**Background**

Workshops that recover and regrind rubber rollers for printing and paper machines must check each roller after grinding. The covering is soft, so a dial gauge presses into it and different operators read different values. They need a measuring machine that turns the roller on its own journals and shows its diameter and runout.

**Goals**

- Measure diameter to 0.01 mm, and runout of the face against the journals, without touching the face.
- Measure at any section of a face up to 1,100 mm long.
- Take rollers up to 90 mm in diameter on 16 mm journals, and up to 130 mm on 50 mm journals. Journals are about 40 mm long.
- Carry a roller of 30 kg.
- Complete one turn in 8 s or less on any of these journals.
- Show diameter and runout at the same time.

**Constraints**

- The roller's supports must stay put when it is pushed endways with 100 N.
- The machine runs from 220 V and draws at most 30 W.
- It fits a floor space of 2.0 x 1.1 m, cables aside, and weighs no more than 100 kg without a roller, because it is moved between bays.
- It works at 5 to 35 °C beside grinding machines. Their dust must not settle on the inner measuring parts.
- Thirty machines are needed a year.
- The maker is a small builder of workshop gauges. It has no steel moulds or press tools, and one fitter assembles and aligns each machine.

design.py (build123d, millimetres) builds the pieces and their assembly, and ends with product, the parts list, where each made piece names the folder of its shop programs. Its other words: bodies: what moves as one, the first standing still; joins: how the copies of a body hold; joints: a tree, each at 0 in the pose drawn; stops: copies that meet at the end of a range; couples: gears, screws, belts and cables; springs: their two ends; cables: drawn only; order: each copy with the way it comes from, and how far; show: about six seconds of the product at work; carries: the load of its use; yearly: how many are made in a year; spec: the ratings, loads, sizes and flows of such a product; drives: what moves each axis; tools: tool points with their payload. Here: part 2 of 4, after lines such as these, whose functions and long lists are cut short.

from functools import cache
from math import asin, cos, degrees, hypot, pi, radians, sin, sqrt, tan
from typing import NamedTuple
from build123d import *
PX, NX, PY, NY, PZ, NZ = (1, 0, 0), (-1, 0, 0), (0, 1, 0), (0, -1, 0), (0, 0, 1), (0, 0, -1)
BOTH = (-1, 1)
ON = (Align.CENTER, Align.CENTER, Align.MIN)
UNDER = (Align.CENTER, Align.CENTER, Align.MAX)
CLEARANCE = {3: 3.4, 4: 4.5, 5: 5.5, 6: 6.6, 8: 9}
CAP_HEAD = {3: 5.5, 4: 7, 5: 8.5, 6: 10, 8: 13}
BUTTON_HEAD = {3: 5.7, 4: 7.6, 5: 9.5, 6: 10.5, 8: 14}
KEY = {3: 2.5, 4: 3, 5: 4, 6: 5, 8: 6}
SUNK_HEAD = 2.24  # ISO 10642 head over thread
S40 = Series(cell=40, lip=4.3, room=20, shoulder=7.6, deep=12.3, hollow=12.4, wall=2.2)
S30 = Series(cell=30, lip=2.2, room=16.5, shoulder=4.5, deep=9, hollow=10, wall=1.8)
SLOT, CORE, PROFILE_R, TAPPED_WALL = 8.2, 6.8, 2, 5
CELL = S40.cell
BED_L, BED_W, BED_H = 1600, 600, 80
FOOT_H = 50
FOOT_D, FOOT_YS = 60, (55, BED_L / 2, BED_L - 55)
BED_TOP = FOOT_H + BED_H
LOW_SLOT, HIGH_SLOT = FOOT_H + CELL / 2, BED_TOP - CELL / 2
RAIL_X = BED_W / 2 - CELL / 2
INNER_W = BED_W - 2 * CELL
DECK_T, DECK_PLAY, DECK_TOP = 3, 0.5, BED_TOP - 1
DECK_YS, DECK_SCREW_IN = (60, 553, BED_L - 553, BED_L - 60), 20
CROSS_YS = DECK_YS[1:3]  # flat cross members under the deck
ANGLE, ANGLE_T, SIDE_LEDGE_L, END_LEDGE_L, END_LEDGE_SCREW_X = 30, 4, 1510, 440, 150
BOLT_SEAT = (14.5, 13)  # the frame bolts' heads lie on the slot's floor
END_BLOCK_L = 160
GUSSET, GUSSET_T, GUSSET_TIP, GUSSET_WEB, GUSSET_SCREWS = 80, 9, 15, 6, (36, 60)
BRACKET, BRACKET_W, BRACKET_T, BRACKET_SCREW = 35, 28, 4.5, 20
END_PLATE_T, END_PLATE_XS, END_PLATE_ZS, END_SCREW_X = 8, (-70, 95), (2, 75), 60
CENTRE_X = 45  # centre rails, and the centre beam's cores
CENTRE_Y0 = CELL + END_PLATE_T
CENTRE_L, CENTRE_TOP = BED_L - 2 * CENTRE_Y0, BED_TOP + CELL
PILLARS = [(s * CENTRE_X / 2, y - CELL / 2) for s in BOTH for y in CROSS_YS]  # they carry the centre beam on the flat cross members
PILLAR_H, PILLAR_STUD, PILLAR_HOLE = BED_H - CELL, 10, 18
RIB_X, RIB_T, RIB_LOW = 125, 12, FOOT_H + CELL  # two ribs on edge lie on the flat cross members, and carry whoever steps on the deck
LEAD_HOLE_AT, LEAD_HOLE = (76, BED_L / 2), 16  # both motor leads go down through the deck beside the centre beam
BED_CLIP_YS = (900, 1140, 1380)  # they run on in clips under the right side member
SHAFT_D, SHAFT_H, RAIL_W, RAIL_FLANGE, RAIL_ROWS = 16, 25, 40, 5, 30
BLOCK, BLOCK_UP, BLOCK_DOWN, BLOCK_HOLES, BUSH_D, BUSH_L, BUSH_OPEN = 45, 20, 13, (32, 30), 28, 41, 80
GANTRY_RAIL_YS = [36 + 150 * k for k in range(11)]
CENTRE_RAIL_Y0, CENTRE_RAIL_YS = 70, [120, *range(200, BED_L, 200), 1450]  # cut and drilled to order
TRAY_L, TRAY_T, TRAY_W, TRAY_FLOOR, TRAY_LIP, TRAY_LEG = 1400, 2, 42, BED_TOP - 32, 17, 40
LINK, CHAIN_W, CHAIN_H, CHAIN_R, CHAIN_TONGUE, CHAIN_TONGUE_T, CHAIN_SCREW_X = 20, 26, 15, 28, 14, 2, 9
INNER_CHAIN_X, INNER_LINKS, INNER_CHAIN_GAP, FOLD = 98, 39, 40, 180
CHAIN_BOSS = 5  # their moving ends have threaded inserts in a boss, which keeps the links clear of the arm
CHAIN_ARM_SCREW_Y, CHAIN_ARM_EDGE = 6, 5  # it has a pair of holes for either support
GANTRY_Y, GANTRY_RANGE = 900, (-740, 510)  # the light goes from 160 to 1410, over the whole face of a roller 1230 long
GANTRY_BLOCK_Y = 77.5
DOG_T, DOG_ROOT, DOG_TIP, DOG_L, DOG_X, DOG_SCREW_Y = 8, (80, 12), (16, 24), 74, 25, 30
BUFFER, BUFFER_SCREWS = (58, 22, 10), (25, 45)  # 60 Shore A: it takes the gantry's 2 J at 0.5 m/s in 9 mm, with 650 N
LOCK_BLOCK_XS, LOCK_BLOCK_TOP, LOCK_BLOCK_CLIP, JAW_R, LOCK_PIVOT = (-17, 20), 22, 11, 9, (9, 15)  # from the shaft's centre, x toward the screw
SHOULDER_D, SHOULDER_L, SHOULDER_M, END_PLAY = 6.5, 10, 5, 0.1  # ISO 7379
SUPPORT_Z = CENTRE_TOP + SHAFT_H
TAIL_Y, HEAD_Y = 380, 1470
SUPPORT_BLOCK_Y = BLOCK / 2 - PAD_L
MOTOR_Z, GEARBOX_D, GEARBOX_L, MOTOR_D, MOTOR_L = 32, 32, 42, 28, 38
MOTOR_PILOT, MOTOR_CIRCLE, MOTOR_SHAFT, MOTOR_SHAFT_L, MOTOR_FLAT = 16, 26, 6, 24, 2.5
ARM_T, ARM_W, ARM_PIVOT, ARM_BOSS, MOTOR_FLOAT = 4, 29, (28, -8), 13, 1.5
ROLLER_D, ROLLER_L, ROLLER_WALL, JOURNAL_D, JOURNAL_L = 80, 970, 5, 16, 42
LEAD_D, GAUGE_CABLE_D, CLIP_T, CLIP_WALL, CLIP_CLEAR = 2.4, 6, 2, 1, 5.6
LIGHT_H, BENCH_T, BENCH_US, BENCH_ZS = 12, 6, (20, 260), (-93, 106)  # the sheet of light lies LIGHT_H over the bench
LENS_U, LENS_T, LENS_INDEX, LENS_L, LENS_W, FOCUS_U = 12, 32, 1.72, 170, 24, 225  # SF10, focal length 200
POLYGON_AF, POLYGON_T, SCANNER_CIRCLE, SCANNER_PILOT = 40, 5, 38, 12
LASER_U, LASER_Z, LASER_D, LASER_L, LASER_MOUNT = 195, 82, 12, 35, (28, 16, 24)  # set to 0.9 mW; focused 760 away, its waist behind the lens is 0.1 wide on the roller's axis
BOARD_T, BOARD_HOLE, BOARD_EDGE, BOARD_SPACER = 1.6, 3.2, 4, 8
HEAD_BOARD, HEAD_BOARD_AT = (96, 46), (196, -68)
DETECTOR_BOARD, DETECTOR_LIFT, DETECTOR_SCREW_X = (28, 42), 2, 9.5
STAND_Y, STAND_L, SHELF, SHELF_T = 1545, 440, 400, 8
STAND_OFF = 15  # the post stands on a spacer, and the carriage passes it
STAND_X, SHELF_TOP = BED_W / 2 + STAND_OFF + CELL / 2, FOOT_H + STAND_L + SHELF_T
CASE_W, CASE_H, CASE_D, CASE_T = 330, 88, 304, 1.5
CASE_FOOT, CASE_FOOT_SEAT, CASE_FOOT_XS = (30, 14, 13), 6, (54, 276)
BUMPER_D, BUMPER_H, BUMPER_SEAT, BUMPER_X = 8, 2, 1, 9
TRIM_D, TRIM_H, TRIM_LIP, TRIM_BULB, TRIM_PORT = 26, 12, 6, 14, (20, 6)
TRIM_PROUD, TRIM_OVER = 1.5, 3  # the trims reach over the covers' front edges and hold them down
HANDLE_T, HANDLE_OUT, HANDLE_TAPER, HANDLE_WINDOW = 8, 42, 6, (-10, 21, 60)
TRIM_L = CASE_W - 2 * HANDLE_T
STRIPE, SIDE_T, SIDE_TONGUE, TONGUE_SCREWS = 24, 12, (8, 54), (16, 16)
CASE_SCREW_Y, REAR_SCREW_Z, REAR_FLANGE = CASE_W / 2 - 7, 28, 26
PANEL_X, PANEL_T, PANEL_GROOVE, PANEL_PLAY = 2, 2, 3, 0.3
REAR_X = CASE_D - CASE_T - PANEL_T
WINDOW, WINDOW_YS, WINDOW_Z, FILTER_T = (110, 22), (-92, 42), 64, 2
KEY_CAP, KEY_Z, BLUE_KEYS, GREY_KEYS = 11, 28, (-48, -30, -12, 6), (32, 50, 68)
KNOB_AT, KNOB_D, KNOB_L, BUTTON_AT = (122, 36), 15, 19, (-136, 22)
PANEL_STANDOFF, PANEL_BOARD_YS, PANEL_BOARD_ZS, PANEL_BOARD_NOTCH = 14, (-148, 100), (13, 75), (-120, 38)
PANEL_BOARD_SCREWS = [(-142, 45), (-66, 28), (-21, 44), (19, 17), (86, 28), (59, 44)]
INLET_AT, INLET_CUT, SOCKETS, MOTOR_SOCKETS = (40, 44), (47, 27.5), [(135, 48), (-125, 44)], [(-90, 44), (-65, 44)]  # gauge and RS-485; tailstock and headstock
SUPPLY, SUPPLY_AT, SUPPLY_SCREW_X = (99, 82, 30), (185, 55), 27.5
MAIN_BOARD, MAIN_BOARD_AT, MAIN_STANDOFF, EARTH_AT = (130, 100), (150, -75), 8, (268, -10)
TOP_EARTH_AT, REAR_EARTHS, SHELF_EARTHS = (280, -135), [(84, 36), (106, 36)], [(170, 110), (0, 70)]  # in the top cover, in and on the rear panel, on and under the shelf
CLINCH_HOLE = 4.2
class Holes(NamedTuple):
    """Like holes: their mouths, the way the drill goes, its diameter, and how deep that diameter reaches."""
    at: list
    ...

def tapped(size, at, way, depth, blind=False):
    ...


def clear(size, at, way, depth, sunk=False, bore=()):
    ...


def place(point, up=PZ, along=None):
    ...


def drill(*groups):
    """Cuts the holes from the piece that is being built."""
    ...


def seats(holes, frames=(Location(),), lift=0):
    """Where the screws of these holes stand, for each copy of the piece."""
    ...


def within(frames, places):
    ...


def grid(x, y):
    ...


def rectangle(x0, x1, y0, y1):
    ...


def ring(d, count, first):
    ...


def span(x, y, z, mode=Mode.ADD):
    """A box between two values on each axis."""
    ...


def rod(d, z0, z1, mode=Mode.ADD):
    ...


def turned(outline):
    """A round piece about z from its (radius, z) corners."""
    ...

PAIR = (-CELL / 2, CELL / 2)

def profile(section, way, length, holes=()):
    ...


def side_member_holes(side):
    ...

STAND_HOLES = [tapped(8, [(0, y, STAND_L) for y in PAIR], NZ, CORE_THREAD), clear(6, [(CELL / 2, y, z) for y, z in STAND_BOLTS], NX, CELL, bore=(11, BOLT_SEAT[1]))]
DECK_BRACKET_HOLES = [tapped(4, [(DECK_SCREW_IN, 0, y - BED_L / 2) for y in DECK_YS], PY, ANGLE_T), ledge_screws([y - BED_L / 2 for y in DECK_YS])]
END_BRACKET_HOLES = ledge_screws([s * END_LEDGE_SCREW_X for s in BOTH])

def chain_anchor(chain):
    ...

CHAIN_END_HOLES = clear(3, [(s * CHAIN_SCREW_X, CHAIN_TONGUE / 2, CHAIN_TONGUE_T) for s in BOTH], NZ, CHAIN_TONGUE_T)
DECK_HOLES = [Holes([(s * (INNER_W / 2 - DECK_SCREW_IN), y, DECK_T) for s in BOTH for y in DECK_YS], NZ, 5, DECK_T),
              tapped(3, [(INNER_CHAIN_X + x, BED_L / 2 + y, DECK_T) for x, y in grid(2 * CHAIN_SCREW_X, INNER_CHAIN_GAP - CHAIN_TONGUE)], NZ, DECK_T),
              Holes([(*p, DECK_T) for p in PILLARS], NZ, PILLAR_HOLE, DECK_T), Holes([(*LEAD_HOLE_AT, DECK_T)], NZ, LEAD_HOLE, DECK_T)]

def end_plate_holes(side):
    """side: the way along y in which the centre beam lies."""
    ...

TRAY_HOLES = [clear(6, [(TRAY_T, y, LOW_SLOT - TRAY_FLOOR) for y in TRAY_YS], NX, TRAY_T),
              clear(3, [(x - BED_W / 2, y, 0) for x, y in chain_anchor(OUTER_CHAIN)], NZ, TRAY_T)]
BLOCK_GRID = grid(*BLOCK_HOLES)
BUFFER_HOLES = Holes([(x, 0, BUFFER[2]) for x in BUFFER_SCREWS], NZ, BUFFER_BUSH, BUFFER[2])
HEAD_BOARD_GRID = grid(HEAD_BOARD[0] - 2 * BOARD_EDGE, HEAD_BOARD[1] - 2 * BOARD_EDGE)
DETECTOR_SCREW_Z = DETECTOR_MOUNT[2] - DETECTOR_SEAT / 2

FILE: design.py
# ---------------------------------------------------------------- boards (bare; their parts are placed from the circuit)

HEAD_BOARD_SHAPE = (rectangle(-HEAD_BOARD[0] / 2, HEAD_BOARD[0] / 2, -HEAD_BOARD[1] / 2, HEAD_BOARD[1] / 2), HEAD_BOARD_GRID)
DETECTOR_BOARD_SHAPE = (rectangle(-DETECTOR_BOARD[0] / 2, DETECTOR_BOARD[0] / 2, DETECTOR_LIFT, DETECTOR_LIFT + DETECTOR_BOARD[1]), [(s * DETECTOR_SCREW_X, DETECTOR_SCREW_Z) for s in BOTH])
MAIN_BOARD_SHAPE = (rectangle(-MAIN_BOARD[0] / 2, MAIN_BOARD[0] / 2, -MAIN_BOARD[1] / 2, MAIN_BOARD[1] / 2), grid(MAIN_BOARD[0] - 2 * BOARD_EDGE, MAIN_BOARD[1] - 2 * BOARD_EDGE) + [(0, s * (MAIN_BOARD[1] / 2 - BOARD_EDGE)) for s in BOTH])
# Seen from the front, the panel board's x is the display's -y.
PANEL_BOARD_SHAPE = ([(-y, z) for y, z in [(PANEL_BOARD_YS[1], PANEL_BOARD_ZS[0]), (PANEL_BOARD_NOTCH[0], PANEL_BOARD_ZS[0]), PANEL_BOARD_NOTCH, (PANEL_BOARD_YS[0], PANEL_BOARD_NOTCH[1]),
                                           (PANEL_BOARD_YS[0], PANEL_BOARD_ZS[1]), (PANEL_BOARD_YS[1], PANEL_BOARD_ZS[1])]], [(-y, z) for y, z in PANEL_BOARD_SCREWS])
BOARD_R = 1.5


def bare_board(outline, holes):
    with BuildPart() as part:
        with BuildSketch() as plan:
            Polygon(*outline, align=None)
            fillet(plan.vertices(), BOARD_R)
            with Locations(*holes):
                Circle(BOARD_HOLE / 2, mode=Mode.SUBTRACT)
        extrude(amount=BOARD_T, dir=PZ)
    return part.part


def make_emitter_board():
    return bare_board(*HEAD_BOARD_SHAPE)


def make_receiver_board():
    return bare_board(*HEAD_BOARD_SHAPE)


def make_detector_board():
    return bare_board(*DETECTOR_BOARD_SHAPE)


def make_main_board():
    return bare_board(*MAIN_BOARD_SHAPE)


def make_panel_board():
    return bare_board(*PANEL_BOARD_SHAPE)


# ---------------------------------------------------------------- shelf and display

SHELF_HOLES = [clear(8, [(0, y, SHELF_T) for y in PAIR], NZ, SHELF_T, sunk=True), tapped(4, [(*p, SHELF_T) for p in SHELF_EARTHS], NZ, SHELF_T)]


def make_shelf():
    with BuildPart() as part:
        with BuildSketch():
            RectangleRounded(SHELF, SHELF, 2)
        extrude(amount=SHELF_T)
        drill(*SHELF_HOLES)
    return part.part


# Handle and side rail lie with z out of the case's side, and y up from its middle.
HANDLE_HOLES = [clear(4, [(TRIM_PORT[0], s * (CASE_H / 2 - TRIM_PORT[1]), 0) for s in BOTH], NZ, HANDLE_T, bore=(7.5, 4.2)),
                tapped(3, [(TONGUE_SCREWS[0], s * TONGUE_SCREWS[1], -HANDLE_T) for s in BOTH], PZ, 4.5, blind=True)]


def make_handle():
    half = [(TRIM_D, CASE_H / 2 + TRIM_PROUD), (0, CASE_H / 2 + TRIM_PROUD), (-HANDLE_OUT, CASE_H / 2 - HANDLE_TAPER)]
    with BuildPart() as part:
        with BuildSketch() as side:
            Polygon(*half, *[(x, -y) for x, y in half[::-1]], align=None)
            fillet(side.vertices().group_by(Axis.X)[0], 2)
            with Locations((HANDLE_WINDOW[0], 0)):
                RectangleRounded(*HANDLE_WINDOW[1:], 3.5, mode=Mode.SUBTRACT)
        extrude(amount=HANDLE_T, dir=NZ)
        drill(*HANDLE_HOLES)
    return part.part


SIDE_HALF, SIDE_POCKET = CASE_H / 2 - CASE_T, ((TRIM_D + REAR_X) / 2, 240, 56, 8)
SIDE_STEPS = [(STRIPE / 2 - 0.2, 0), (SIDE_HALF - CASE_T - 0.2, CASE_T + 0.2), (SIDE_HALF, 2 * CASE_T + 0.2)]  # half width and depth: the stripe, under the covers, clear of their bends
SIDE_RAIL_HOLES = [clear(3, [(TONGUE_SCREWS[0], s * TONGUE_SCREWS[1], -SIDE_T) for s in BOTH], PZ, SIDE_T - HANDLE_T),
                   tapped(3, [(REAR_X, s * REAR_SCREW_Z, CASE_SCREW_Y - CASE_W / 2) for s in BOTH], NX, 8, blind=True),
                   *[tapped(3, [(x, s * SIDE_HALF, CASE_SCREW_Y - CASE_W / 2) for x in CASE_FOOT_XS], (0, -s, 0), 8.5, blind=True) for s in BOTH]]


def make_side_rail():
    length = (TRIM_D, REAR_X)
    with BuildPart() as part:
        for half, deep in SIDE_STEPS:
            span(length, (-half, half), (-SIDE_T, -deep))
        span((SIDE_TONGUE[0], TRIM_D), (-SIDE_TONGUE[1] / 2, SIDE_TONGUE[1] / 2), (-SIDE_T, -HANDLE_T))
        fillet([e for e in part.edges().filter_by(Axis.Z) if abs(e.center().X - TRIM_D) + abs(abs(e.center().Y) - SIDE_TONGUE[1] / 2) < 0.01], 5)
        with BuildSketch(Plane.XY.offset(-SIDE_T)), Locations((SIDE_POCKET[0], 0)):
            RectangleRounded(*SIDE_POCKET[1:3], 8)
        extrude(amount=SIDE_POCKET[3], mode=Mode.SUBTRACT)
        drill(*SIDE_RAIL_HOLES)
    return part.part


def trim_section():
    groove = (PANEL_X - PANEL_PLAY, PANEL_X + PANEL_T + PANEL_PLAY)
    lip = [(TRIM_D + TRIM_OVER, -TRIM_PROUD), (TRIM_D + TRIM_OVER, -PANEL_PLAY), (TRIM_D, -PANEL_PLAY)]
    with BuildSketch() as section:
        Polygon((0, -TRIM_PROUD), *lip, (TRIM_D, TRIM_H), (TRIM_BULB, TRIM_H), (TRIM_BULB, TRIM_LIP), (groove[1], TRIM_LIP), (groove[1], PANEL_GROOVE), (groove[0], PANEL_GROOVE), (groove[0], TRIM_LIP), (0, TRIM_LIP), align=None)
        with Locations(TRIM_PORT):
            Circle(3.3 / 2, mode=Mode.SUBTRACT)
    return section.sketch


TRIM_HOLES = [tapped(4, [(*TRIM_PORT, z)], way, 14) for z, way in ((0, PZ), (TRIM_L, NZ))]


def make_front_trim():
    return profile(trim_section(), PZ, TRIM_L, TRIM_HOLES)


# Both panels lie with x along the display's y, and y up.
FRONT_PANEL_HOLES = Holes([(*p, 0) for p in PANEL_BOARD_SCREWS], PZ, CLINCH_HOLE, PANEL_T, ream=True)


def make_front_panel():
    with BuildPart() as part:
        with BuildSketch():
            with Locations((0, CASE_H / 2)):
                Rectangle(TRIM_L - 2 * PANEL_PLAY, CASE_H - 2 * (PANEL_GROOVE + PANEL_PLAY))
            with Locations(*[(y, WINDOW_Z) for y in WINDOW_YS]):
                RectangleRounded(*WINDOW, 1, mode=Mode.SUBTRACT)
            with Locations(*[(y, KEY_Z) for y in BLUE_KEYS + GREY_KEYS]):
                RectangleRounded(KEY_CAP + 1, KEY_CAP + 1, 1, mode=Mode.SUBTRACT)
            for d, points in ((7.2, [KNOB_AT]), (16.2, [BUTTON_AT])):
                with Locations(*points):
                    Circle(d / 2, mode=Mode.SUBTRACT)
        extrude(amount=PANEL_T)
        drill(FRONT_PANEL_HOLES)
    return part.part


REAR_PANEL_HOLES = Holes([(*p, 0) for p in REAR_EARTHS], PZ, 4, PANEL_T, ream=True)


def make_rear_panel():
    with BuildPart() as part:
        with BuildSketch():
            with Locations((0, CASE_H / 2)):
                RectangleRounded(CASE_W - 4 * CASE_T, CASE_H - 4 * CASE_T - 0.4, 1)
            with Locations(INLET_AT):
                RectangleRounded(*INLET_CUT, 0.5, mode=Mode.SUBTRACT)  # for an IEC 60320 C14 inlet
            for d, points in ((16.2, SOCKETS), (10.2, MOTOR_SOCKETS), (CLEARANCE[3], [(y, CASE_H / 2 + z) for y, z in grid(2 * CASE_SCREW_Y, 2 * REAR_SCREW_Z)])):
                with Locations(*points):
                    Circle(d / 2, mode=Mode.SUBTRACT)
        extrude(amount=PANEL_T)
        drill(REAR_PANEL_HOLES)
    return part.part


def make_display_filter():
    with BuildPart() as part:
        with BuildSketch():
            RectangleRounded(WINDOW[0] + 8, WINDOW[1] + 8, 1)
        extrude(amount=FILTER_T)
    return part.part


COVER_SIDE, COVER_FLANGE_W = (CASE_H - STRIPE) / 2, CASE_W - 4 * CASE_T - 1
COVER_HOLES = [clear(3, [(CASE_D, s * CASE_SCREW_Y, CASE_H / 2 - REAR_SCREW_Z) for s in BOTH], NX, CASE_T)]
BOTTOM_HOLES = [clear(3, [(x, s * CASE_SCREW_Y, 0) for x in CASE_FOOT_XS for s in BOTH], PZ, CASE_T),
                clear(3, [(SUPPLY_AT[0] + s * SUPPLY_SCREW_X, SUPPLY_AT[1], 0) for s in BOTH], PZ, CASE_T),
                Holes([(MAIN_BOARD_AT[0] + x, MAIN_BOARD_AT[1] + y, 0) for x, y in MAIN_BOARD_SHAPE[1]], PZ, CLINCH_HOLE, CASE_T, ream=True),
                Holes([(*EARTH_AT, 0)], PZ, 4, CASE_T, ream=True)]
TOP_HOLES = [Holes([(*TOP_EARTH_AT, 0)], PZ, 4, CASE_T, ream=True)]


def case_cover(holes):
    """A shallow channel with a flange at its back."""
    mid, y, bend = CASE_T / 2, (CASE_W - CASE_T) / 2, 1.5 * CASE_T
    with BuildPart() as part:
        with BuildSketch(Plane.YZ.offset(TRIM_D)):
            with BuildLine():
                FilletPolyline((-y, COVER_SIDE), (-y, mid), (y, mid), (y, COVER_SIDE), radius=bend)
            trace(line_width=CASE_T)
        extrude(amount=CASE_D - 2 * CASE_T - TRIM_D, dir=PX)
        with BuildSketch(Plane.XZ):
            with BuildLine():
                FilletPolyline((CASE_D - 10, mid), (CASE_D - mid, mid), (CASE_D - mid, REAR_FLANGE), radius=bend)
            trace(line_width=CASE_T)
        extrude(amount=COVER_FLANGE_W / 2, both=True)
        drill(*holes)
    return part.part


def make_top_cover():
    return case_cover(COVER_HOLES + TOP_HOLES)


def make_bottom_cover():
    return case_cover(COVER_HOLES + BOTTOM_HOLES)


CASE_FOOT_HOLE = clear(3, [(0, 0, CASE_FOOT[2])], NZ, CASE_FOOT[2], bore=(6.5, CASE_FOOT_SEAT))
BUMPER_SEATS = Holes([(s * BUMPER_X, 0, CASE_FOOT[2]) for s in BOTH], NZ, BUMPER_D + 0.6, BUMPER_SEAT)


def make_case_foot():
    with BuildPart() as part:
        Box(*CASE_FOOT, align=ON)
        fillet(part.edges().filter_by(Axis.Z), 1.5)
        drill(CASE_FOOT_HOLE, BUMPER_SEATS)
    return part.part


KNOB_RECESS, KNOB_SCREW_Z = (12.5, 3.5), 9
KNOB_OUTLINE = [(0, 0), (KNOB_D / 2, 0), (KNOB_D / 2, KNOB_L - 1), (KNOB_D / 2 - 1, KNOB_L), (0, KNOB_L)]
KNOB_HOLES = [Holes([(0, 0, 0)], PZ, 6.1, 15, blind=True, bore=KNOB_RECESS), tapped(3, [(KNOB_D / 2, 0, KNOB_SCREW_Z)], NX, KNOB_D / 2 - 1)]


def make_speed_knob():
    with BuildPart() as part:
        add(turned(KNOB_OUTLINE))
        drill(*KNOB_HOLES)
    return part.part


# ---------------------------------------------------------------- bought parts

def hexagon(across, z0, z1, mode=Mode.ADD):
    with BuildSketch(Plane.XY.offset(z0)) as section:
        RegularPolygon(across / 2, 6, major_radius=False)
    extrude(section.sketch, z1 - z0, mode=mode)


@cache
def screw(standard, d, length):
    """ISO 4762 cap, ISO 7380 button, ISO 10642 countersunk or ISO 4026 set screw."""
    r, tip = d / 2, [(0, -length), (d * 0.38, -length), (d / 2, d * 0.12 - length)]
    cap, button, sunk = CAP_HEAD[d] / 2, BUTTON_HEAD[d] / 2, SUNK_HEAD * r
    head, key = {4762: ([(r, 0), (cap, 0), (cap, 0.9 * d), (0.9 * cap, d), (0, d)], KEY[d]),
                 7380: ([(r, 0), (button, 0), (button, 0.08 * d), (0.9 * button, 0.22 * d), (0.42 * button, 0.55 * d), (0, 0.55 * d)], 0.6 * d),
                 10642: ([(r, r - sunk), (sunk, 0), (0, 0)], 0.6 * d),
                 4026: ([(r, 0), (0, 0)], 0.5 * d)}[standard]
    with BuildPart() as part:
        add(turned(tip + head))
        hexagon(key, head[-1][1] - 0.4 * d, head[-1][1], Mode.SUBTRACT)
    return part.part


@cache
def nut(d, across, high):
    with BuildPart() as part:
        hexagon(across, 0, high)
        Hole(d / 2)
    return part.part


@cache
def washer(bore, outside, high):
    with BuildPart() as part:
        rod(outside, 0, high)
        Hole(bore / 2)
    return part.part


def pin(d, length):
    return turned([(0, 0), (d / 2 - 0.3, 0), (d / 2, 0.3), (d / 2, length - 0.3), (d / 2 - 0.3, length), (0, length)])


NUT_NECK, NUT_LOW, NUT_BALL = 1, {S40: 10.3, S30: 7}, 3


@cache
def slot_nut(series, d):
    """From the profile's face, with the slot along x. Its sprung ball bears on the slot's floor, so that it stays where it is put."""
    wide, low = series.room / 2 - 0.5, NUT_LOW[series]
    half = [(SLOT / 2 - 0.2, -NUT_NECK), (SLOT / 2 - 0.2, -series.lip), (wide, -series.lip), (wide, -series.shoulder), (wide - low + series.shoulder, -low)]
    with BuildPart() as part:
        with BuildSketch(Plane.YZ):
            Polygon(*half, *[(-y, z) for y, z in half[::-1]], align=None)
        extrude(amount=d / 2 + 4.5, both=True)
        with Locations((d / 2 + 2.5, 0, NUT_BALL / 2 - series.deep)):
            Sphere(NUT_BALL / 2)
        Hole(d / 2)
    return part.part


@cache
def slot_strip(length):
    """A PVC cover whose two barbed legs catch behind the lips."""
    out = SLOT / 2 - 0.03
    half = [(out, 0), (out, -S40.lip), (out + 0.4, -S40.lip), (out - 0.3, -6), (out - 0.8, -6), (out - 0.8, -1)]
    with BuildPart() as part:
        with BuildSketch(Plane.YZ):
            Polygon(*half, *[(-y, z) for y, z in half[::-1]], align=None)
        extrude(amount=length / 2, both=True)
    return part.part


def corner_bracket():
    with BuildPart() as part:
        with BuildSketch(Plane.XZ):
            Polygon((0, 0), (BRACKET, 0), (BRACKET, BRACKET_T), (BRACKET_T, BRACKET), (0, BRACKET), align=None)
        extrude(amount=BRACKET_W / 2, both=True)
        span((BRACKET_T, BRACKET), (2.5 - BRACKET_W / 2, BRACKET_W / 2 - 2.5), (BRACKET_T, BRACKET), Mode.SUBTRACT)
        with BuildSketch(Plane.XY, Plane(origin=(0, 0, 0), x_dir=PZ, z_dir=PX)), Locations((19, 0)):
            SlotCenterToCenter(9, CLEARANCE[6])
        extrude(amount=BRACKET_T, mode=Mode.SUBTRACT)
    return part.part


def gusset():
    with BuildPart() as part:
        with BuildSketch(Plane.XZ):
            Polygon((0, 0), (GUSSET, 0), (GUSSET, GUSSET_TIP), (GUSSET_TIP, GUSSET), (0, GUSSET), align=None)
        extrude(amount=CELL, dir=PY)
        span((GUSSET_T, GUSSET), (GUSSET_WEB, CELL), (GUSSET_T, GUSSET), Mode.SUBTRACT)
        with BuildSketch(Plane.XZ):
            Polygon((8, 8), (66, 8), (66, 14), (14, 66), (8, 66), align=None)
        extrude(amount=2, dir=PY, mode=Mode.SUBTRACT)
        with BuildSketch(Plane.XY.move(Pos(0, CELL / 2)), Plane(origin=(0, CELL / 2, 0), x_dir=PZ, z_dir=PX)):
            with Locations(((CELL / 2 + GUSSET_SCREWS[0]) / 2, 0)):
                SlotCenterToCenter(GUSSET_SCREWS[0] - CELL / 2, CLEARANCE[8])
            with Locations((GUSSET_SCREWS[1], 0)):
                Circle(CLEARANCE[8] / 2)
        extrude(amount=GUSSET_T, mode=Mode.SUBTRACT)
    return part.part


FOOT_STEM = (24, FOOT_H + 10)


def levelling_foot():
    return turned([(0, 0), (FOOT_D / 2, 0), (FOOT_D / 2, 7), (FOOT_D / 2 - 3, 10), (9, 17), (7, FOOT_STEM[0]), (4, FOOT_STEM[0]), (4, FOOT_STEM[1]), (0, FOOT_STEM[1])])


SHOULDER_THREAD, SHOULDER_HEAD = 9.5, (10, 4.5)


def shoulder_screw():
    """From the seat of its shoulder, which is ground to f9."""
    with BuildPart() as part:
        rod(SHOULDER_M, -SHOULDER_THREAD, 0)
        rod(SHOULDER_D - 0.04, 0, SHOULDER_L)
        rod(SHOULDER_HEAD[0], SHOULDER_L, SHOULDER_L + SHOULDER_HEAD[1])
        hexagon(3, SHOULDER_L + 2, SHOULDER_L + SHOULDER_HEAD[1], Mode.SUBTRACT)
    return part.part


def cable_clip(bore, size):
    """A P-clip, from its screw's hole; the cable runs along y."""
    r, wide = bore / 2 + CLIP_WALL, 2 * size
    with BuildPart() as part:
        with BuildSketch(Plane.XZ):
            Polygon(*rectangle(-size, clip_reach(bore), 0, CLIP_T), align=None)
            with Locations((clip_reach(bore), r)):
                Circle(r)
                Circle(bore / 2, mode=Mode.SUBTRACT)
        extrude(amount=wide / 2, both=True)
        Hole(CLEARANCE[size] / 2)
    return part.part


def clip_reach(bore):
    return CLIP_CLEAR + bore / 2 + CLIP_WALL


def knurled_nut():
    """DIN 466 M4."""
    return turned([(2, 0), (4, 0), (4, 5.2), (8, 5.2), (8, 9.2), (2, 9.2)])


def grommet():
    """From the deck's top."""
    r = LEAD_HOLE / 2
    return turned([(r - 2, 2), (r + 2, 2), (r + 2, 0), (r, 0), (r, -DECK_T), (r + 0.7, -DECK_T), (r - 0.5, -DECK_T - 2), (r - 2, -DECK_T - 2)])


def bumper():
    return turned([(0, 0), (BUMPER_D / 2, 0), (BUMPER_D / 2 - 0.65, -BUMPER_H), (0, -BUMPER_H)])


def spring_pin(d, length):
    """As it sits in its hole; free, it is a tenth larger."""
    with BuildPart() as part:
        add(pin(d, length))
        Hole(0.3 * d)
        span((0, d), (-0.1, 0.1), (0, length), Mode.SUBTRACT)
    return part.part


def rail_support(length, hole_ys):
    half = [(RAIL_W / 2, 0), (RAIL_W / 2, RAIL_FLANGE), (9.25, RAIL_FLANGE), (4, 11.7), (4, SHAFT_H - 5)]
    with BuildPart() as part:
        with BuildSketch(Plane.XZ):
            Polygon(*half, *[(-x, z) for x, z in half[::-1]], align=None)
            with Locations((0, SHAFT_H)):
                Circle(SHAFT_D / 2, mode=Mode.SUBTRACT)
        extrude(amount=length, dir=PY)
        drill(rail_holes(hole_ys))
        shaft_bolts(hole_ys, Mode.SUBTRACT)
    return part.part


def shaft_bolts(hole_ys, mode):
    """The screws that draw a rail's shaft down on its support."""
    with Locations(*[(0, y, 0) for y in hole_ys]):
        rod(CAP_HEAD[5], 1, 6, mode)
        rod(5, 6, SHAFT_H - 1, mode)


def rail_shaft(length, hole_ys):
    with BuildPart() as part:
        add(place((0, 0, SHAFT_H), PY) * pin(SHAFT_D, length))
        shaft_bolts(hole_ys, Mode.ADD)
    return part.part


def rail_holes(ys):
    return clear(5, [(s * RAIL_ROWS / 2, y, RAIL_FLANGE) for y in ys for s in BOTH], NZ, RAIL_FLANGE)


def open_side(length):
    reach = 2 * BLOCK_DOWN
    with BuildSketch(Plane.XZ) as gap:
        Polygon((0, 0), *[(s * reach * tan(radians(BUSH_OPEN / 2)), -reach) for s in BOTH], align=None)
    extrude(gap.sketch, length / 2, both=True, mode=Mode.SUBTRACT)


BLOCK_THREADS = Holes([(x, y, BLOCK_UP) for x, y in BLOCK_GRID], NZ, 5, 12, tap=5, thread=12)


def bearing_block():
    with BuildPart() as part:
        span((-BLOCK / 2, BLOCK / 2), (-BLOCK / 2, BLOCK / 2), (-BLOCK_DOWN, BLOCK_UP))
        Cylinder(BUSH_D / 2, BLOCK, rotation=(90, 0, 0), mode=Mode.SUBTRACT)
        rod(4, 0, BLOCK_UP - 2, Mode.SUBTRACT)
        open_side(BLOCK)
        drill(BLOCK_THREADS)
        with BuildSketch(*[Plane.YZ.offset(s * BLOCK / 2) for s in BOTH]):  # the set screws that take up its play
            Circle(2.5)
            Circle(2, mode=Mode.SUBTRACT)
            RegularPolygon(1.25, 6, major_radius=False)
        extrude(amount=1.5, both=True, mode=Mode.SUBTRACT)
    return part.part


def ball_bushing():
    with BuildPart() as part:
        Cylinder(BUSH_D / 2, BUSH_L, rotation=(90, 0, 0))
        rod(4, 0, BLOCK_UP - 2)  # its locating screw
        Cylinder(SHAFT_D / 2 + 0.02, BUSH_L, rotation=(90, 0, 0), mode=Mode.SUBTRACT)
        open_side(BUSH_L)
    return part.part


def round_the_curl(angle):
    """The underside of a chain's link, so many degrees into the curl."""
    return Pos(0, 0, CHAIN_H / 2 + CHAIN_R) * Rot(-angle, 0, 0) * Pos(0, 0, -CHAIN_H / 2 - CHAIN_R)


def chain_ends(length, curl, upper):
    """Where the fixed and the moving bracket stand, with y out of the chain."""
    return [Pos(0, length), round_the_curl(curl) * Location((0, -upper, 0), 180)]

def support_chain(plate):
    """The lower run, curl and upper run of a support's chain, when its plate stands so far from its end of the bed."""
    straight = INNER_LINKS * LINK - pi * CHAIN_R
    fixed, moving = (BED_L - INNER_CHAIN_GAP) / 2, plate + SUPPORT_BLOCK_Y + CHAIN_ARM_SCREW_Y - CHAIN_TONGUE / 2
    return (straight + fixed - moving) / 2, FOLD, (straight - fixed + moving) / 2


def drag_chain(length, curl, upper=0, brackets=2):
    """A lower run along y, a curl and an upper run, with both brackets or the fixed one alone."""
    mid, step, ends = CHAIN_H / 2, 36, chain_ends(length, curl, upper)
    runs = list(zip(ends, (int(length), int(upper))))
    stations = [end * Pos(0, -y) for end, run in runs for y in range(LINK // 2, run - LINK // 4, LINK)] + [round_the_curl(a) for a in range(step // 2, curl, step)]
    with BuildPart() as part:
        for wide, high, mode in ((CHAIN_W, CHAIN_H, Mode.ADD), (CHAIN_W - 8, CHAIN_H - 4, Mode.SUBTRACT)):
            with BuildSketch(Plane.YZ):
                with BuildLine():
                    Line((length, mid), (0, mid))
                    arc = JernArc((0, mid), (-1, 0), CHAIN_R, -curl)
                    if upper:
                        Line(arc @ 1, arc @ 1 + (arc % 1) * upper)
                trace(line_width=high)
            extrude(amount=wide / 2, both=True, mode=mode)
        with Locations(*[station * Pos(0, 0, mid) for station in stations]):
            Box(CHAIN_W - 12, LINK / 2, CHAIN_H + 3, mode=Mode.SUBTRACT)
        with Locations(*[end * Pos(0, -y, CHAIN_H) for end, run in runs for y in range(LINK, run, LINK)]):
            Box(CHAIN_W, 1.5, 2, mode=Mode.SUBTRACT)
        with Locations(*ends[:brackets]):
            add(chain_bracket())
    return part.part


def chain_bracket():
    """A tongue between two cheeks."""
    with BuildPart() as part:
        span((-CHAIN_W / 2, CHAIN_W / 2), (-1, CHAIN_TONGUE), (0, CHAIN_TONGUE_T))
        with BuildSketch(*[Plane.YZ.offset(s * (CHAIN_W / 2 - 1)) for s in BOTH]):
            Polygon((-1, 0), (4, 0), (4, CHAIN_H / 2), (-1, CHAIN_H), align=None)
        extrude(amount=1, both=True)
        drill(CHAIN_END_HOLES)
    return part.part


CHAIN_END_THREADS = Holes([(x, y, -CHAIN_BOSS) for x, y, _ in CHAIN_END_HOLES.at], PZ, 3, 6, tap=3, thread=6)


def chain_moving_end():
    with BuildPart() as part:
        add(chain_bracket())
        split(bisect_by=Plane.XZ, keep=Keep.BOTTOM)
        span((-CHAIN_W / 2, CHAIN_W / 2), (0, CHAIN_TONGUE), (-CHAIN_BOSS, CHAIN_TONGUE_T))
        drill(CHAIN_END_THREADS)
    return part.part


def chain_holes(chain):
    return clear(3, [(x - chain[0], y - chain[1], 2) for x, y in chain_anchor(chain)], NZ, 2)


GEARBOX_THREADS = Holes([(x, y, 0) for x, y in ring(MOTOR_CIRCLE, 4, 45)], NZ, 3, 8, tap=3, thread=8)
MOTOR_END, MOTOR_TAG = -GEARBOX_L - MOTOR_L, 9


def gearbox():
    with BuildPart() as part:
        rod(GEARBOX_D, -GEARBOX_L, 0)
        rod(MOTOR_PILOT - 0.04, 0, 2)
        rod(MOTOR_SHAFT, -10, 2, Mode.SUBTRACT)
        drill(GEARBOX_THREADS)
    return part.part


def motor_can():
    with BuildPart() as part:
        rod(GEARBOX_D - 1, -GEARBOX_L - 3, -GEARBOX_L)
        rod(MOTOR_D, MOTOR_END, -GEARBOX_L)
        rod(10, MOTOR_END - 3, MOTOR_END)
        with Locations(*[Rot(0, 0, a) * Pos(MOTOR_D / 2, 0, MOTOR_END + 9) for a in (-40, 140)]):
            Box(4, 11, 3, mode=Mode.SUBTRACT)  # vents
        with Locations(*[place((x, y, -GEARBOX_L - 1.5), (x, y, 0)) for x, y in ring(GEARBOX_D - 1, 4, 0)]):
            Cylinder(1.4, 1.6)  # the adapter ring's screws
        with Locations(*[(0, s * MOTOR_TAG, MOTOR_END) for s in BOTH]):
            Box(3, 0.6, 5, align=UNDER)  # solder tags
    return part.part


def motor_shaft():
    with BuildPart() as part:
        rod(MOTOR_SHAFT - 0.02, -10, MOTOR_SHAFT_L)
        span((MOTOR_FLAT, MOTOR_SHAFT), (-MOTOR_SHAFT, MOTOR_SHAFT), (ARM_T, MOTOR_SHAFT_L), Mode.SUBTRACT)
    return part.part


def roller_shaft():
    length = ROLLER_L + 2 * JOURNAL_L
    with BuildPart() as part:
        add(pin(JOURNAL_D, length))
        with Locations((0, 0, JOURNAL_L - 12), (0, 0, length - JOURNAL_L + 12)):
            Cylinder(2, JOURNAL_D, rotation=(0, 90, 0), mode=Mode.SUBTRACT)
    return part.part


def roller_shell():
    return washer(ROLLER_D - 2 * ROLLER_WALL, ROLLER_D, ROLLER_L - 8)


def roller_end():
    r, inner = ROLLER_D / 2, ROLLER_D / 2 - ROLLER_WALL
    with BuildPart() as part:
        add(turned([(JOURNAL_D / 2, -20), (inner, -20), (inner, -4), (r, -4), (r, 0), (inner - 1, 0), (inner - 1, -3), (12, -3), (12, 0), (JOURNAL_D / 2, 0)]))
        with PolarLocations(inner / 2 + 5, 12), Locations((0, 0, -0.5)):
            Box(inner - 11, 1.5, 3, align=UNDER)  # ribs
    return part.part


def lens_point(angle):
    """Where a ray from the focus leaves the curved face, parallel to the axis."""
    back, bent = FOCUS_U - LENS_U - LENS_T, asin(sin(angle) / LENS_INDEX)
    in_glass = (back + (LENS_INDEX - 1) * LENS_T - back / cos(angle)) / (LENS_INDEX - cos(bent))
    return LENS_T - in_glass * cos(bent), back * tan(angle) + in_glass * sin(bent)


def strip_lens():
    """A strip from the middle of a round lens: it gathers the light across the sheet as well as along it."""
    face = [lens_point(radians(a)) for a in range(0, 27, 2)]
    with BuildPart() as part:
        with BuildSketch(Plane.XY.offset(LIGHT_H)):
            with BuildLine():
                Spline(*face, tangents=[(0, 1), Vector(lens_point(radians(26.1))) - Vector(face[-1])])
                Polyline(face[-1], (LENS_T, face[-1][1]), (LENS_T, 0), face[0])
            make_face()
        revolve(axis=Axis((0, 0, LIGHT_H), PX))
        span((-1, LENS_T), (-LENS_L / 2, LENS_L / 2), (0, LENS_W), Mode.INTERSECT)
    return part.part


def slab(x, y, z):
    with BuildPart() as part:
        Box(x, y, z, align=ON)
    return part.part


POLYGON_LOW, ROTOR_END = LIGHT_H - POLYGON_T / 2, 21
SCANNER_PLUG = (0, -27, 8)  # 3 outside the circle of the mirror's corners
SCANNER_HOLES = clear(3, [(x, y, 2) for x, y in ring(SCANNER_CIRCLE, 3, 180)], NZ, 2)


def scanner_stator():
    with BuildPart() as part:
        rod(SCANNER_CIRCLE + 8, 0, 2)
        rod(SCANNER_PILOT - 0.03, -12, 7.5)
        rod(22, 3.5, 7.5)
        span((-5, 5), (SCANNER_PLUG[1] - 2.5, -SCANNER_CIRCLE / 2), (0, 2))
        with Locations(SCANNER_PLUG):
            Box(9, 4.5, SCANNER_PLUG[2], align=UNDER)
        rod(4.04, -10, 7.5, Mode.SUBTRACT)
        drill(SCANNER_HOLES)
    return part.part


def scanner_rotor():
    return turned([(0, -10), (2, -10), (2, 8), (11.5, 8), (11.5, 3), (14, 3), (14, POLYGON_LOW), (2, POLYGON_LOW), (2, ROTOR_END), (0, ROTOR_END)])


def polygon_mirror():
    with BuildPart() as part:
        with BuildSketch():
            RegularPolygon(POLYGON_AF / 2, 8, major_radius=False, rotation=22.5)
            Circle(2.01, mode=Mode.SUBTRACT)
        extrude(amount=POLYGON_T)
    return part.part


def laser_module():
    r = LASER_D / 2 - 0.02
    return turned([(0, -LASER_L / 2), (r, -LASER_L / 2), (r, LASER_L / 2), (2.5, LASER_L / 2), (2.5, LASER_L / 2 - 2), (0, LASER_L / 2 - 2)])


def hexagon_spacer(d, across, high, stud):
    with BuildPart() as part:
        hexagon(across, 0, high)
        rod(d, -stud, 0)
        rod(d, high - 2 * d, high, Mode.SUBTRACT)
    return part.part


def lock_nut():
    with BuildPart() as part:
        add(nut(4, 7, 3.2))
        with Locations((0, 0, 3.2)):
            add(washer(4, 6.4, 1.8))
    return part.part


def socket():
    """An M12 socket for an M16 x 1.5 hole."""
    with BuildPart() as part:
        rod(16, -12, 0)
        hexagon(19, 0, 4)
        rod(12, 4, 14)
        rod(8.2, 6, 14, Mode.SUBTRACT)
    return part.part


PLUG_L = 48


def plug():
    return turned([(0, 14), (6, 14), (6, 6), (8, 6), (8, 18), (7, 19), (7, 36), (4.5, PLUG_L), (0, PLUG_L)])


SMALL_SOCKET_L, SMALL_PLUG_L = 10, 33


def small_socket():
    """An M8 socket for an M10 x 0.75 hole."""
    with BuildPart() as part:
        rod(10, -SMALL_SOCKET_L, 0)
        hexagon(12, 0, 2.5)
        rod(8, 2.5, 11)
        rod(5.2, 4.5, 11, Mode.SUBTRACT)
    return part.part


def small_plug():
    return turned([(0, 11), (4, 11), (4, 4.5), (5, 4.5), (5, 14), (4.5, 15), (4.5, 26), (3, SMALL_PLUG_L), (0, SMALL_PLUG_L)])


def socket_cap():
    return turned([(0, 14), (6, 14), (6, 6), (8, 6), (8, 16), (7, 17), (0, 17)])


def key_switch():
    with BuildPart() as part:
        Box(12, 12, 4, align=ON)
        Box(KEY_CAP, KEY_CAP, PANEL_STANDOFF + 1.5, align=ON)
    return part.part


def encoder_body():
    with BuildPart() as part:
        Box(12, 12, 7, align=UNDER)
        rod(7, 0, 5)
        rod(6.04, 0, 5, Mode.SUBTRACT)
    return part.part


def encoder_shaft():
    with BuildPart() as part:
        rod(6, 0, 17)
        span((1.5, 3), (-3, 3), (7, 17), Mode.SUBTRACT)
    return part.part


def stop_button():
    return turned([(0, -28), (7, -28), (7, -14), (8, -14), (8, 0), (10, 0), (10, 1.5), (8, 2), (8, 4), (6, 5), (0, 5.5)])


INLET_PLUG_X, INLET_DEEP = -11, 26


def mains_inlet():
    w, h = INLET_CUT
    with BuildPart() as part:
        Box(w + 4, h + 4, 2.5, align=ON)
        Box(w - 0.2, h - 0.2, INLET_DEEP, align=UNDER)
        with Locations(*[(0, s * (h / 2 - 0.1), -PANEL_T) for s in BOTH]):
            Box(12, 1, 1.5, align=UNDER)  # catches
        with Locations((INLET_PLUG_X, 0, 2.5)):
            Box(16.4, 23.4, 16, align=UNDER, mode=Mode.SUBTRACT)
        with Locations((16, 0, 2.5)):
            Box(10, 17, 3, align=ON)  # rocker
    return part.part


def mains_plug():
    with BuildPart() as part:
        Box(16.44, 23.44, 16, align=UNDER)
        Box(20, 26, 22, align=ON)
        rod(11, 22, 38)
    return part.part


SUPPLY_THREADS = Holes([(s * SUPPLY_SCREW_X, 0, 0) for s in BOTH], PZ, 3, 6, tap=3, thread=6)


def power_supply():
    x, y, z = SUPPLY
    with BuildPart() as part:
        Box(x, y, z, align=ON)
        span((x / 2 - 14, x / 2), (-y / 2 + 2, y / 2), (16, z), Mode.SUBTRACT)  # over its terminals
        with Locations((-8, 0, z)), GridLocations(8, 0, 9, 1):
            Box(3, y - 20, 2, mode=Mode.SUBTRACT)  # vents
        drill(SUPPLY_THREADS)
    return part.part


# ---------------------------------------------------------------- where the copies stand, in the order in which they go together

PLACES, PLACE_OF, JOINS, ORDER = {}, {}, [], []


def stand(piece, places):
    """Notes the places of more copies of a piece, and gives their names."""
    had = PLACES.setdefault(piece, [])
    names = [f"{piece}-{len(had) + k + 1}" for k in range(len(places))]
    had += places
    PLACE_OF.update(zip(names, places))
    return names


def put(names, way=None, travel=60):
    return [{"put": names, "from": list(way), "travel": travel} if way else {"put": names}]


def along(frame, way):
    return tuple(round(v, 6) + 0.0 for v in (frame * Pos(way)).position - frame.position)


def fit(names, way=PZ, travel=40):
    """Each copy comes in along an axis of its own, as a screw does."""
    ways = {}
    for name in names:
        ways.setdefault(along(PLACE_OF[name], way), []).append(name)
    return [step for way, some in ways.items() for step in put(some, way, travel)]


def group(name, steps, way, travel=100):
    return [{"group": name, "steps": steps}, *put(["@" + name], way, travel)]


def join(names, others, how):
    JOINS.extend([a, others[k * len(others) // len(names)], how] for k, a in enumerate(names))


def under(screws, depth, slot):
    """The slot nuts of these screws."""
    return [place((p * Pos(0, 0, -depth)).position, along(p, PZ), slot) for p in screws]


def strips(length, places, profiles):
    names = stand(f"Slot strip {length}", places)
    join(names, profiles, "snap")
    return fit(names, travel=20)


def rail_set(kind, frame, block_ys):
    """A rail with its shaft and blocks, which come as a unit."""
    blocks = [Pos(frame.position.X, y, frame.position.Z + SHAFT_H) for y in block_ys]
    return stand(f"{kind} rail", [frame]), stand(f"{kind} shaft", [frame]), stand("Bearing block", blocks), stand("Ball bushing", blocks)


ENDS = [Location(), Location((0, BED_L, 0), 180)]
BED_MID, SIDE_X = FOOT_H + BED_H / 2, BED_W / 2

# Bed frame, with the slot nuts that the bolts and members will shut in
SIDES, FEET = {s: Pos(s * RAIL_X, 0, BED_MID) for s in BOTH}, [Pos(s * RAIL_X, y, 0) for s in BOTH for y in FOOT_YS]
DECK, TRAY, STAND = Pos(0, 0, DECK_TOP - DECK_T), Pos(SIDE_X, 0, TRAY_FLOOR), Pos(STAND_X, STAND_Y, FOOT_H)
DECK_BRACKETS = [place((s * INNER_W / 2, BED_L / 2, DECK_TOP - DECK_T), (0, -s, 0), (-s, 0, 0)) for s in BOTH]
END_BRACKETS = within(ENDS, [place((0, CELL, DECK_TOP - DECK_T), NX, PY)])
DECK_BRACKET_SCREWS, END_BRACKET_SCREWS, TRAY_SCREWS = seats(DECK_BRACKET_HOLES[1], DECK_BRACKETS), seats(END_BRACKET_HOLES, END_BRACKETS), seats(TRAY_HOLES[0], [TRAY])
BUFFERS = [place((SIDE_X, GANTRY_Y + end + s * DOG_TIP[0] / 2, HIGH_SLOT), PX, (0, s, 0)) for s, end in zip(BOTH, GANTRY_RANGE)]
BUFFER_TOPS, STAND_SCREWS = seats(BUFFER_HOLES, BUFFERS), seats(STAND_HOLES[1], [STAND])
GUSSET_FEET = [place((s * (END_BLOCK_L / 2 + x), CELL / 2, BED_TOP + GUSSET_T)) for s in BOTH for x in GUSSET_SCREWS]
left_side, right_side = stand("Left side member", [SIDES[-1]]), stand("Right side member", [SIDES[1]])
end_members = stand("Cross member", within(ENDS, [Pos(-INNER_W / 2, CELL / 2, BED_MID)]))
cross_members = stand("Cross member", [Pos(-INNER_W / 2, y, LOW_SLOT) * Rot(90, 0, 0) for y in CROSS_YS])
frame_bolts = {s: stand("Button screw M8x45", seats(side_member_holes(s)[0], [SIDES[s]])) for s in BOTH}
deck_nuts = stand("Slot nut M6", under(DECK_BRACKET_SCREWS, ANGLE_T, PY))
outer_nuts = stand("Slot nut M6", under(TRAY_SCREWS, TRAY_T, PY) + under(BUFFER_TOPS, BUFFER[2], PY) + under(STAND_SCREWS, CELL + STAND_OFF - BOLT_SEAT[1], PY))
ORDER += put(left_side) + put(deck_nuts[:len(DECK_YS)], NY, BED_L) + put(end_members + cross_members, PX) + fit(frame_bolts[-1], travel=60)
ORDER += put(stand("Slot nut M8", under(within(ENDS, GUSSET_FEET), GUSSET_T, PX)) + stand("Slot nut M6", under(END_BRACKET_SCREWS, ANGLE_T, PX)), PX, INNER_W)
PILLAR_FEET = [Pos(*p, BED_TOP - PILLAR_H) for p in PILLARS]
ORDER += put(stand("Slot nut M8", under(PILLAR_FEET, 0, PX)), PX, INNER_W)
RIB_BRACKETS = within(ENDS, [place((s * RIB_X, CELL, RIB_LOW), NZ, PY) for s in BOTH])
RIB_WALL_SCREWS = within(RIB_BRACKETS, [place((BRACKET_T, 0, BRACKET_SCREW), PX)])
ORDER += put(stand("Slot nut M6", under(RIB_WALL_SCREWS, BRACKET_T, PX)), PX, INNER_W)
ORDER += put(right_side, PX) + put(deck_nuts[len(DECK_YS):] + outer_nuts, NY, BED_L) + fit(frame_bolts[1], travel=60)

# Feet, deck brackets and deck
BED_CLIPS = [place((RAIL_X, y, FOOT_H), NZ, NX) for y in BED_CLIP_YS]
ORDER += put(stand("Slot nut M8", within(FEET, [place((0, 0, FOOT_H), NZ, PY)])) + stand("Slot nut M6", under(BED_CLIPS, 0, PY)), NY, BED_L)
ORDER += fit(stand("Cable clip", BED_CLIPS)) + fit(stand("Button screw M6x10", within(BED_CLIPS, [Pos(0, 0, CLIP_T)])))
feet, foot_nuts = stand("Foot", FEET), stand("Nut M8", within(FEET, [Pos(0, 0, FOOT_H - 6.8)]))
for k, (foot, foot_nut) in enumerate(zip(feet, foot_nuts), 1):
    ORDER += group(f"foot {k}", put([foot]) + put([foot_nut], PZ), NZ, 30)
ORDER += fit(stand("Deck bracket", DECK_BRACKETS), PX) + fit(stand("Cap screw M6x12", DECK_BRACKET_SCREWS))
ORDER += fit(stand("Corner bracket", RIB_BRACKETS), PX) + fit(stand("Cap screw M6x12", RIB_WALL_SCREWS))
ORDER += fit(stand("Deck rib", [Pos(s * RIB_X, BED_L / 2, RIB_LOW) for s in BOTH])) + fit(stand("Cap screw M6x12", within(RIB_BRACKETS, [Pos(BRACKET_SCREW, 0, BRACKET_T)])))
ORDER += fit(stand("Deck end bracket", END_BRACKETS), NY) + fit(stand("Cap screw M6x12", END_BRACKET_SCREWS))  # from above, into the ribs' notches
deck, lead_grommet = stand("Deck", [DECK]), stand("Grommet", [Pos(*LEAD_HOLE_AT, DECK_TOP)])
join(lead_grommet, deck, "snap")
ORDER += fit(stand("Pillar", PILLAR_FEET)) + put(deck, PZ) + fit(stand("Button screw M4x8", seats(DECK_HOLES[0], [DECK]))) + fit(lead_grommet)

# End blocks with their gussets, and the centre beam between them: it is laid on its pillars before its ends are screwed tight
CENTRE = Pos(0, CENTRE_Y0, CENTRE_TOP - CELL / 2)
END_PLATES = {1: Pos(0, CELL, BED_TOP), -1: Pos(0, BED_L - CELL, BED_TOP)}
END_SCREWS = {s: seats(end_plate_holes(s)[1], [END_PLATES[s]]) for s in BOTH}
end_blocks = stand("End block", within(ENDS, [Pos(-END_BLOCK_L / 2, CELL / 2, BED_TOP + BED_H / 2)]))
for name, end, side, block in zip(("near", "far"), ENDS, (1, -1), end_blocks):
    backs = within([end], [place((s * (END_BLOCK_L / 2 + GUSSET_T), CELL / 2, BED_TOP + BED_H / 2 + z), (s, 0, 0)) for s in BOTH for z in PAIR])
    left, right = stand("Gusset", within([end], [place((-END_BLOCK_L / 2, 0, BED_TOP), NX, PZ), Pos(END_BLOCK_L / 2, 0, BED_TOP)]))
    steps = put([block]) + put(stand("Slot nut M6", under(END_SCREWS[side], END_PLATE_T, PX)), PX, END_BLOCK_L) + fit([left]) + fit([right], PX)
    steps += fit(stand("Washer M8", backs)) + fit(stand("Cap screw M8x25", within(backs, [Pos(0, 0, 1.6)])))
    ORDER += group(f"{name} end block", steps, PZ)
ORDER += fit(stand("Washer M8", within(ENDS, GUSSET_FEET))) + fit(stand("Cap screw M8x20", within(within(ENDS, GUSSET_FEET), [Pos(0, 0, 1.6)])))
centre_beam, end_plates = stand("Centre beam", [CENTRE]), stand("Near end plate", [END_PLATES[1]]) + stand("Far end plate", [END_PLATES[-1]])
steps = put(centre_beam) + put(end_plates[:1], NY) + put(end_plates[1:], PY)
steps += fit(stand("Countersunk screw M8x25", [p for s in BOTH for p in seats(end_plate_holes(s)[0], [END_PLATES[s]])]))
steps += strips(CENTRE_L, [place((x, BED_L / 2, CENTRE_TOP), PZ, PY) for x in (-CENTRE_X, 0, CENTRE_X)] + [place((s * (CENTRE_X + CELL / 2), BED_L / 2, CENTRE_TOP - CELL / 2), (s, 0, 0), PY) for s in BOTH], centre_beam)
ORDER += group("centre beam", steps, PZ)
ORDER += fit(stand("Cap screw M6x16", END_SCREWS[1] + END_SCREWS[-1]))

# Rails
SUPPORTS = {"tailstock": Pos(0, TAIL_Y, SUPPORT_Z), "headstock": Location((0, HEAD_Y, SUPPORT_Z), 180)}
GANTRY_RAILS, CENTRE_RAILS = [Pos(s * RAIL_X, 0, BED_TOP) for s in BOTH], [Pos(s * CENTRE_X, CENTRE_RAIL_Y0, CENTRE_TOP) for s in BOTH]
CENTRE_RAIL_HOLES = [y - CENTRE_RAIL_Y0 for y in CENTRE_RAIL_YS]
gantry_sets = [rail_set("Gantry", frame, [GANTRY_Y + s * GANTRY_BLOCK_Y for s in BOTH]) for frame in GANTRY_RAILS]
centre_sets = [rail_set("Centre", frame, [TAIL_Y + SUPPORT_BLOCK_Y, HEAD_Y - SUPPORT_BLOCK_Y]) for frame in CENTRE_RAILS]
for unit in gantry_sets + centre_sets:
    ORDER += put(sum(unit, []), PZ)
ORDER += fit(stand("Button screw M5x12", seats(rail_holes(GANTRY_RAIL_YS), GANTRY_RAILS) + seats(rail_holes(CENTRE_RAIL_HOLES), CENTRE_RAILS)))

# Roller supports
BODIES, lock_blocks, lock_pivots, locks = {"frame": left_side}, {}, {}, {}
uprights, motors, arm_pivots, springs, wheels, races, lead_clips, back_stops = {}, {}, {}, {}, {}, {}, {}, {}


def slide_lock(name, at, way, turn=0):
    """at: where the shaft's axis meets the face that the lock block hangs on; way: how that face looks."""
    half = Vector(way) * SHOULDER_L / 2
    block = Location(Vector(at) + half, turn)
    lock_blocks[name], locks[name] = stand("Lock block", [block]), stand("Lock screw", [block * place((SHAFT_D / 2, 0, 0), PX)])
    lock_pivots[name] = stand("Shoulder screw", [place((block * Pos(LOCK_PIVOT[0], 0, LOCK_PIVOT[1])).position - half, way)])
    BODIES.update({name: BODIES[name] + lock_pivots[name], f"{name} lock block": lock_blocks[name], f"{name} lock": locks[name]})
    return put(lock_blocks[name], way, 30) + fit(lock_pivots[name], travel=25) + fit(locks[name], travel=25)
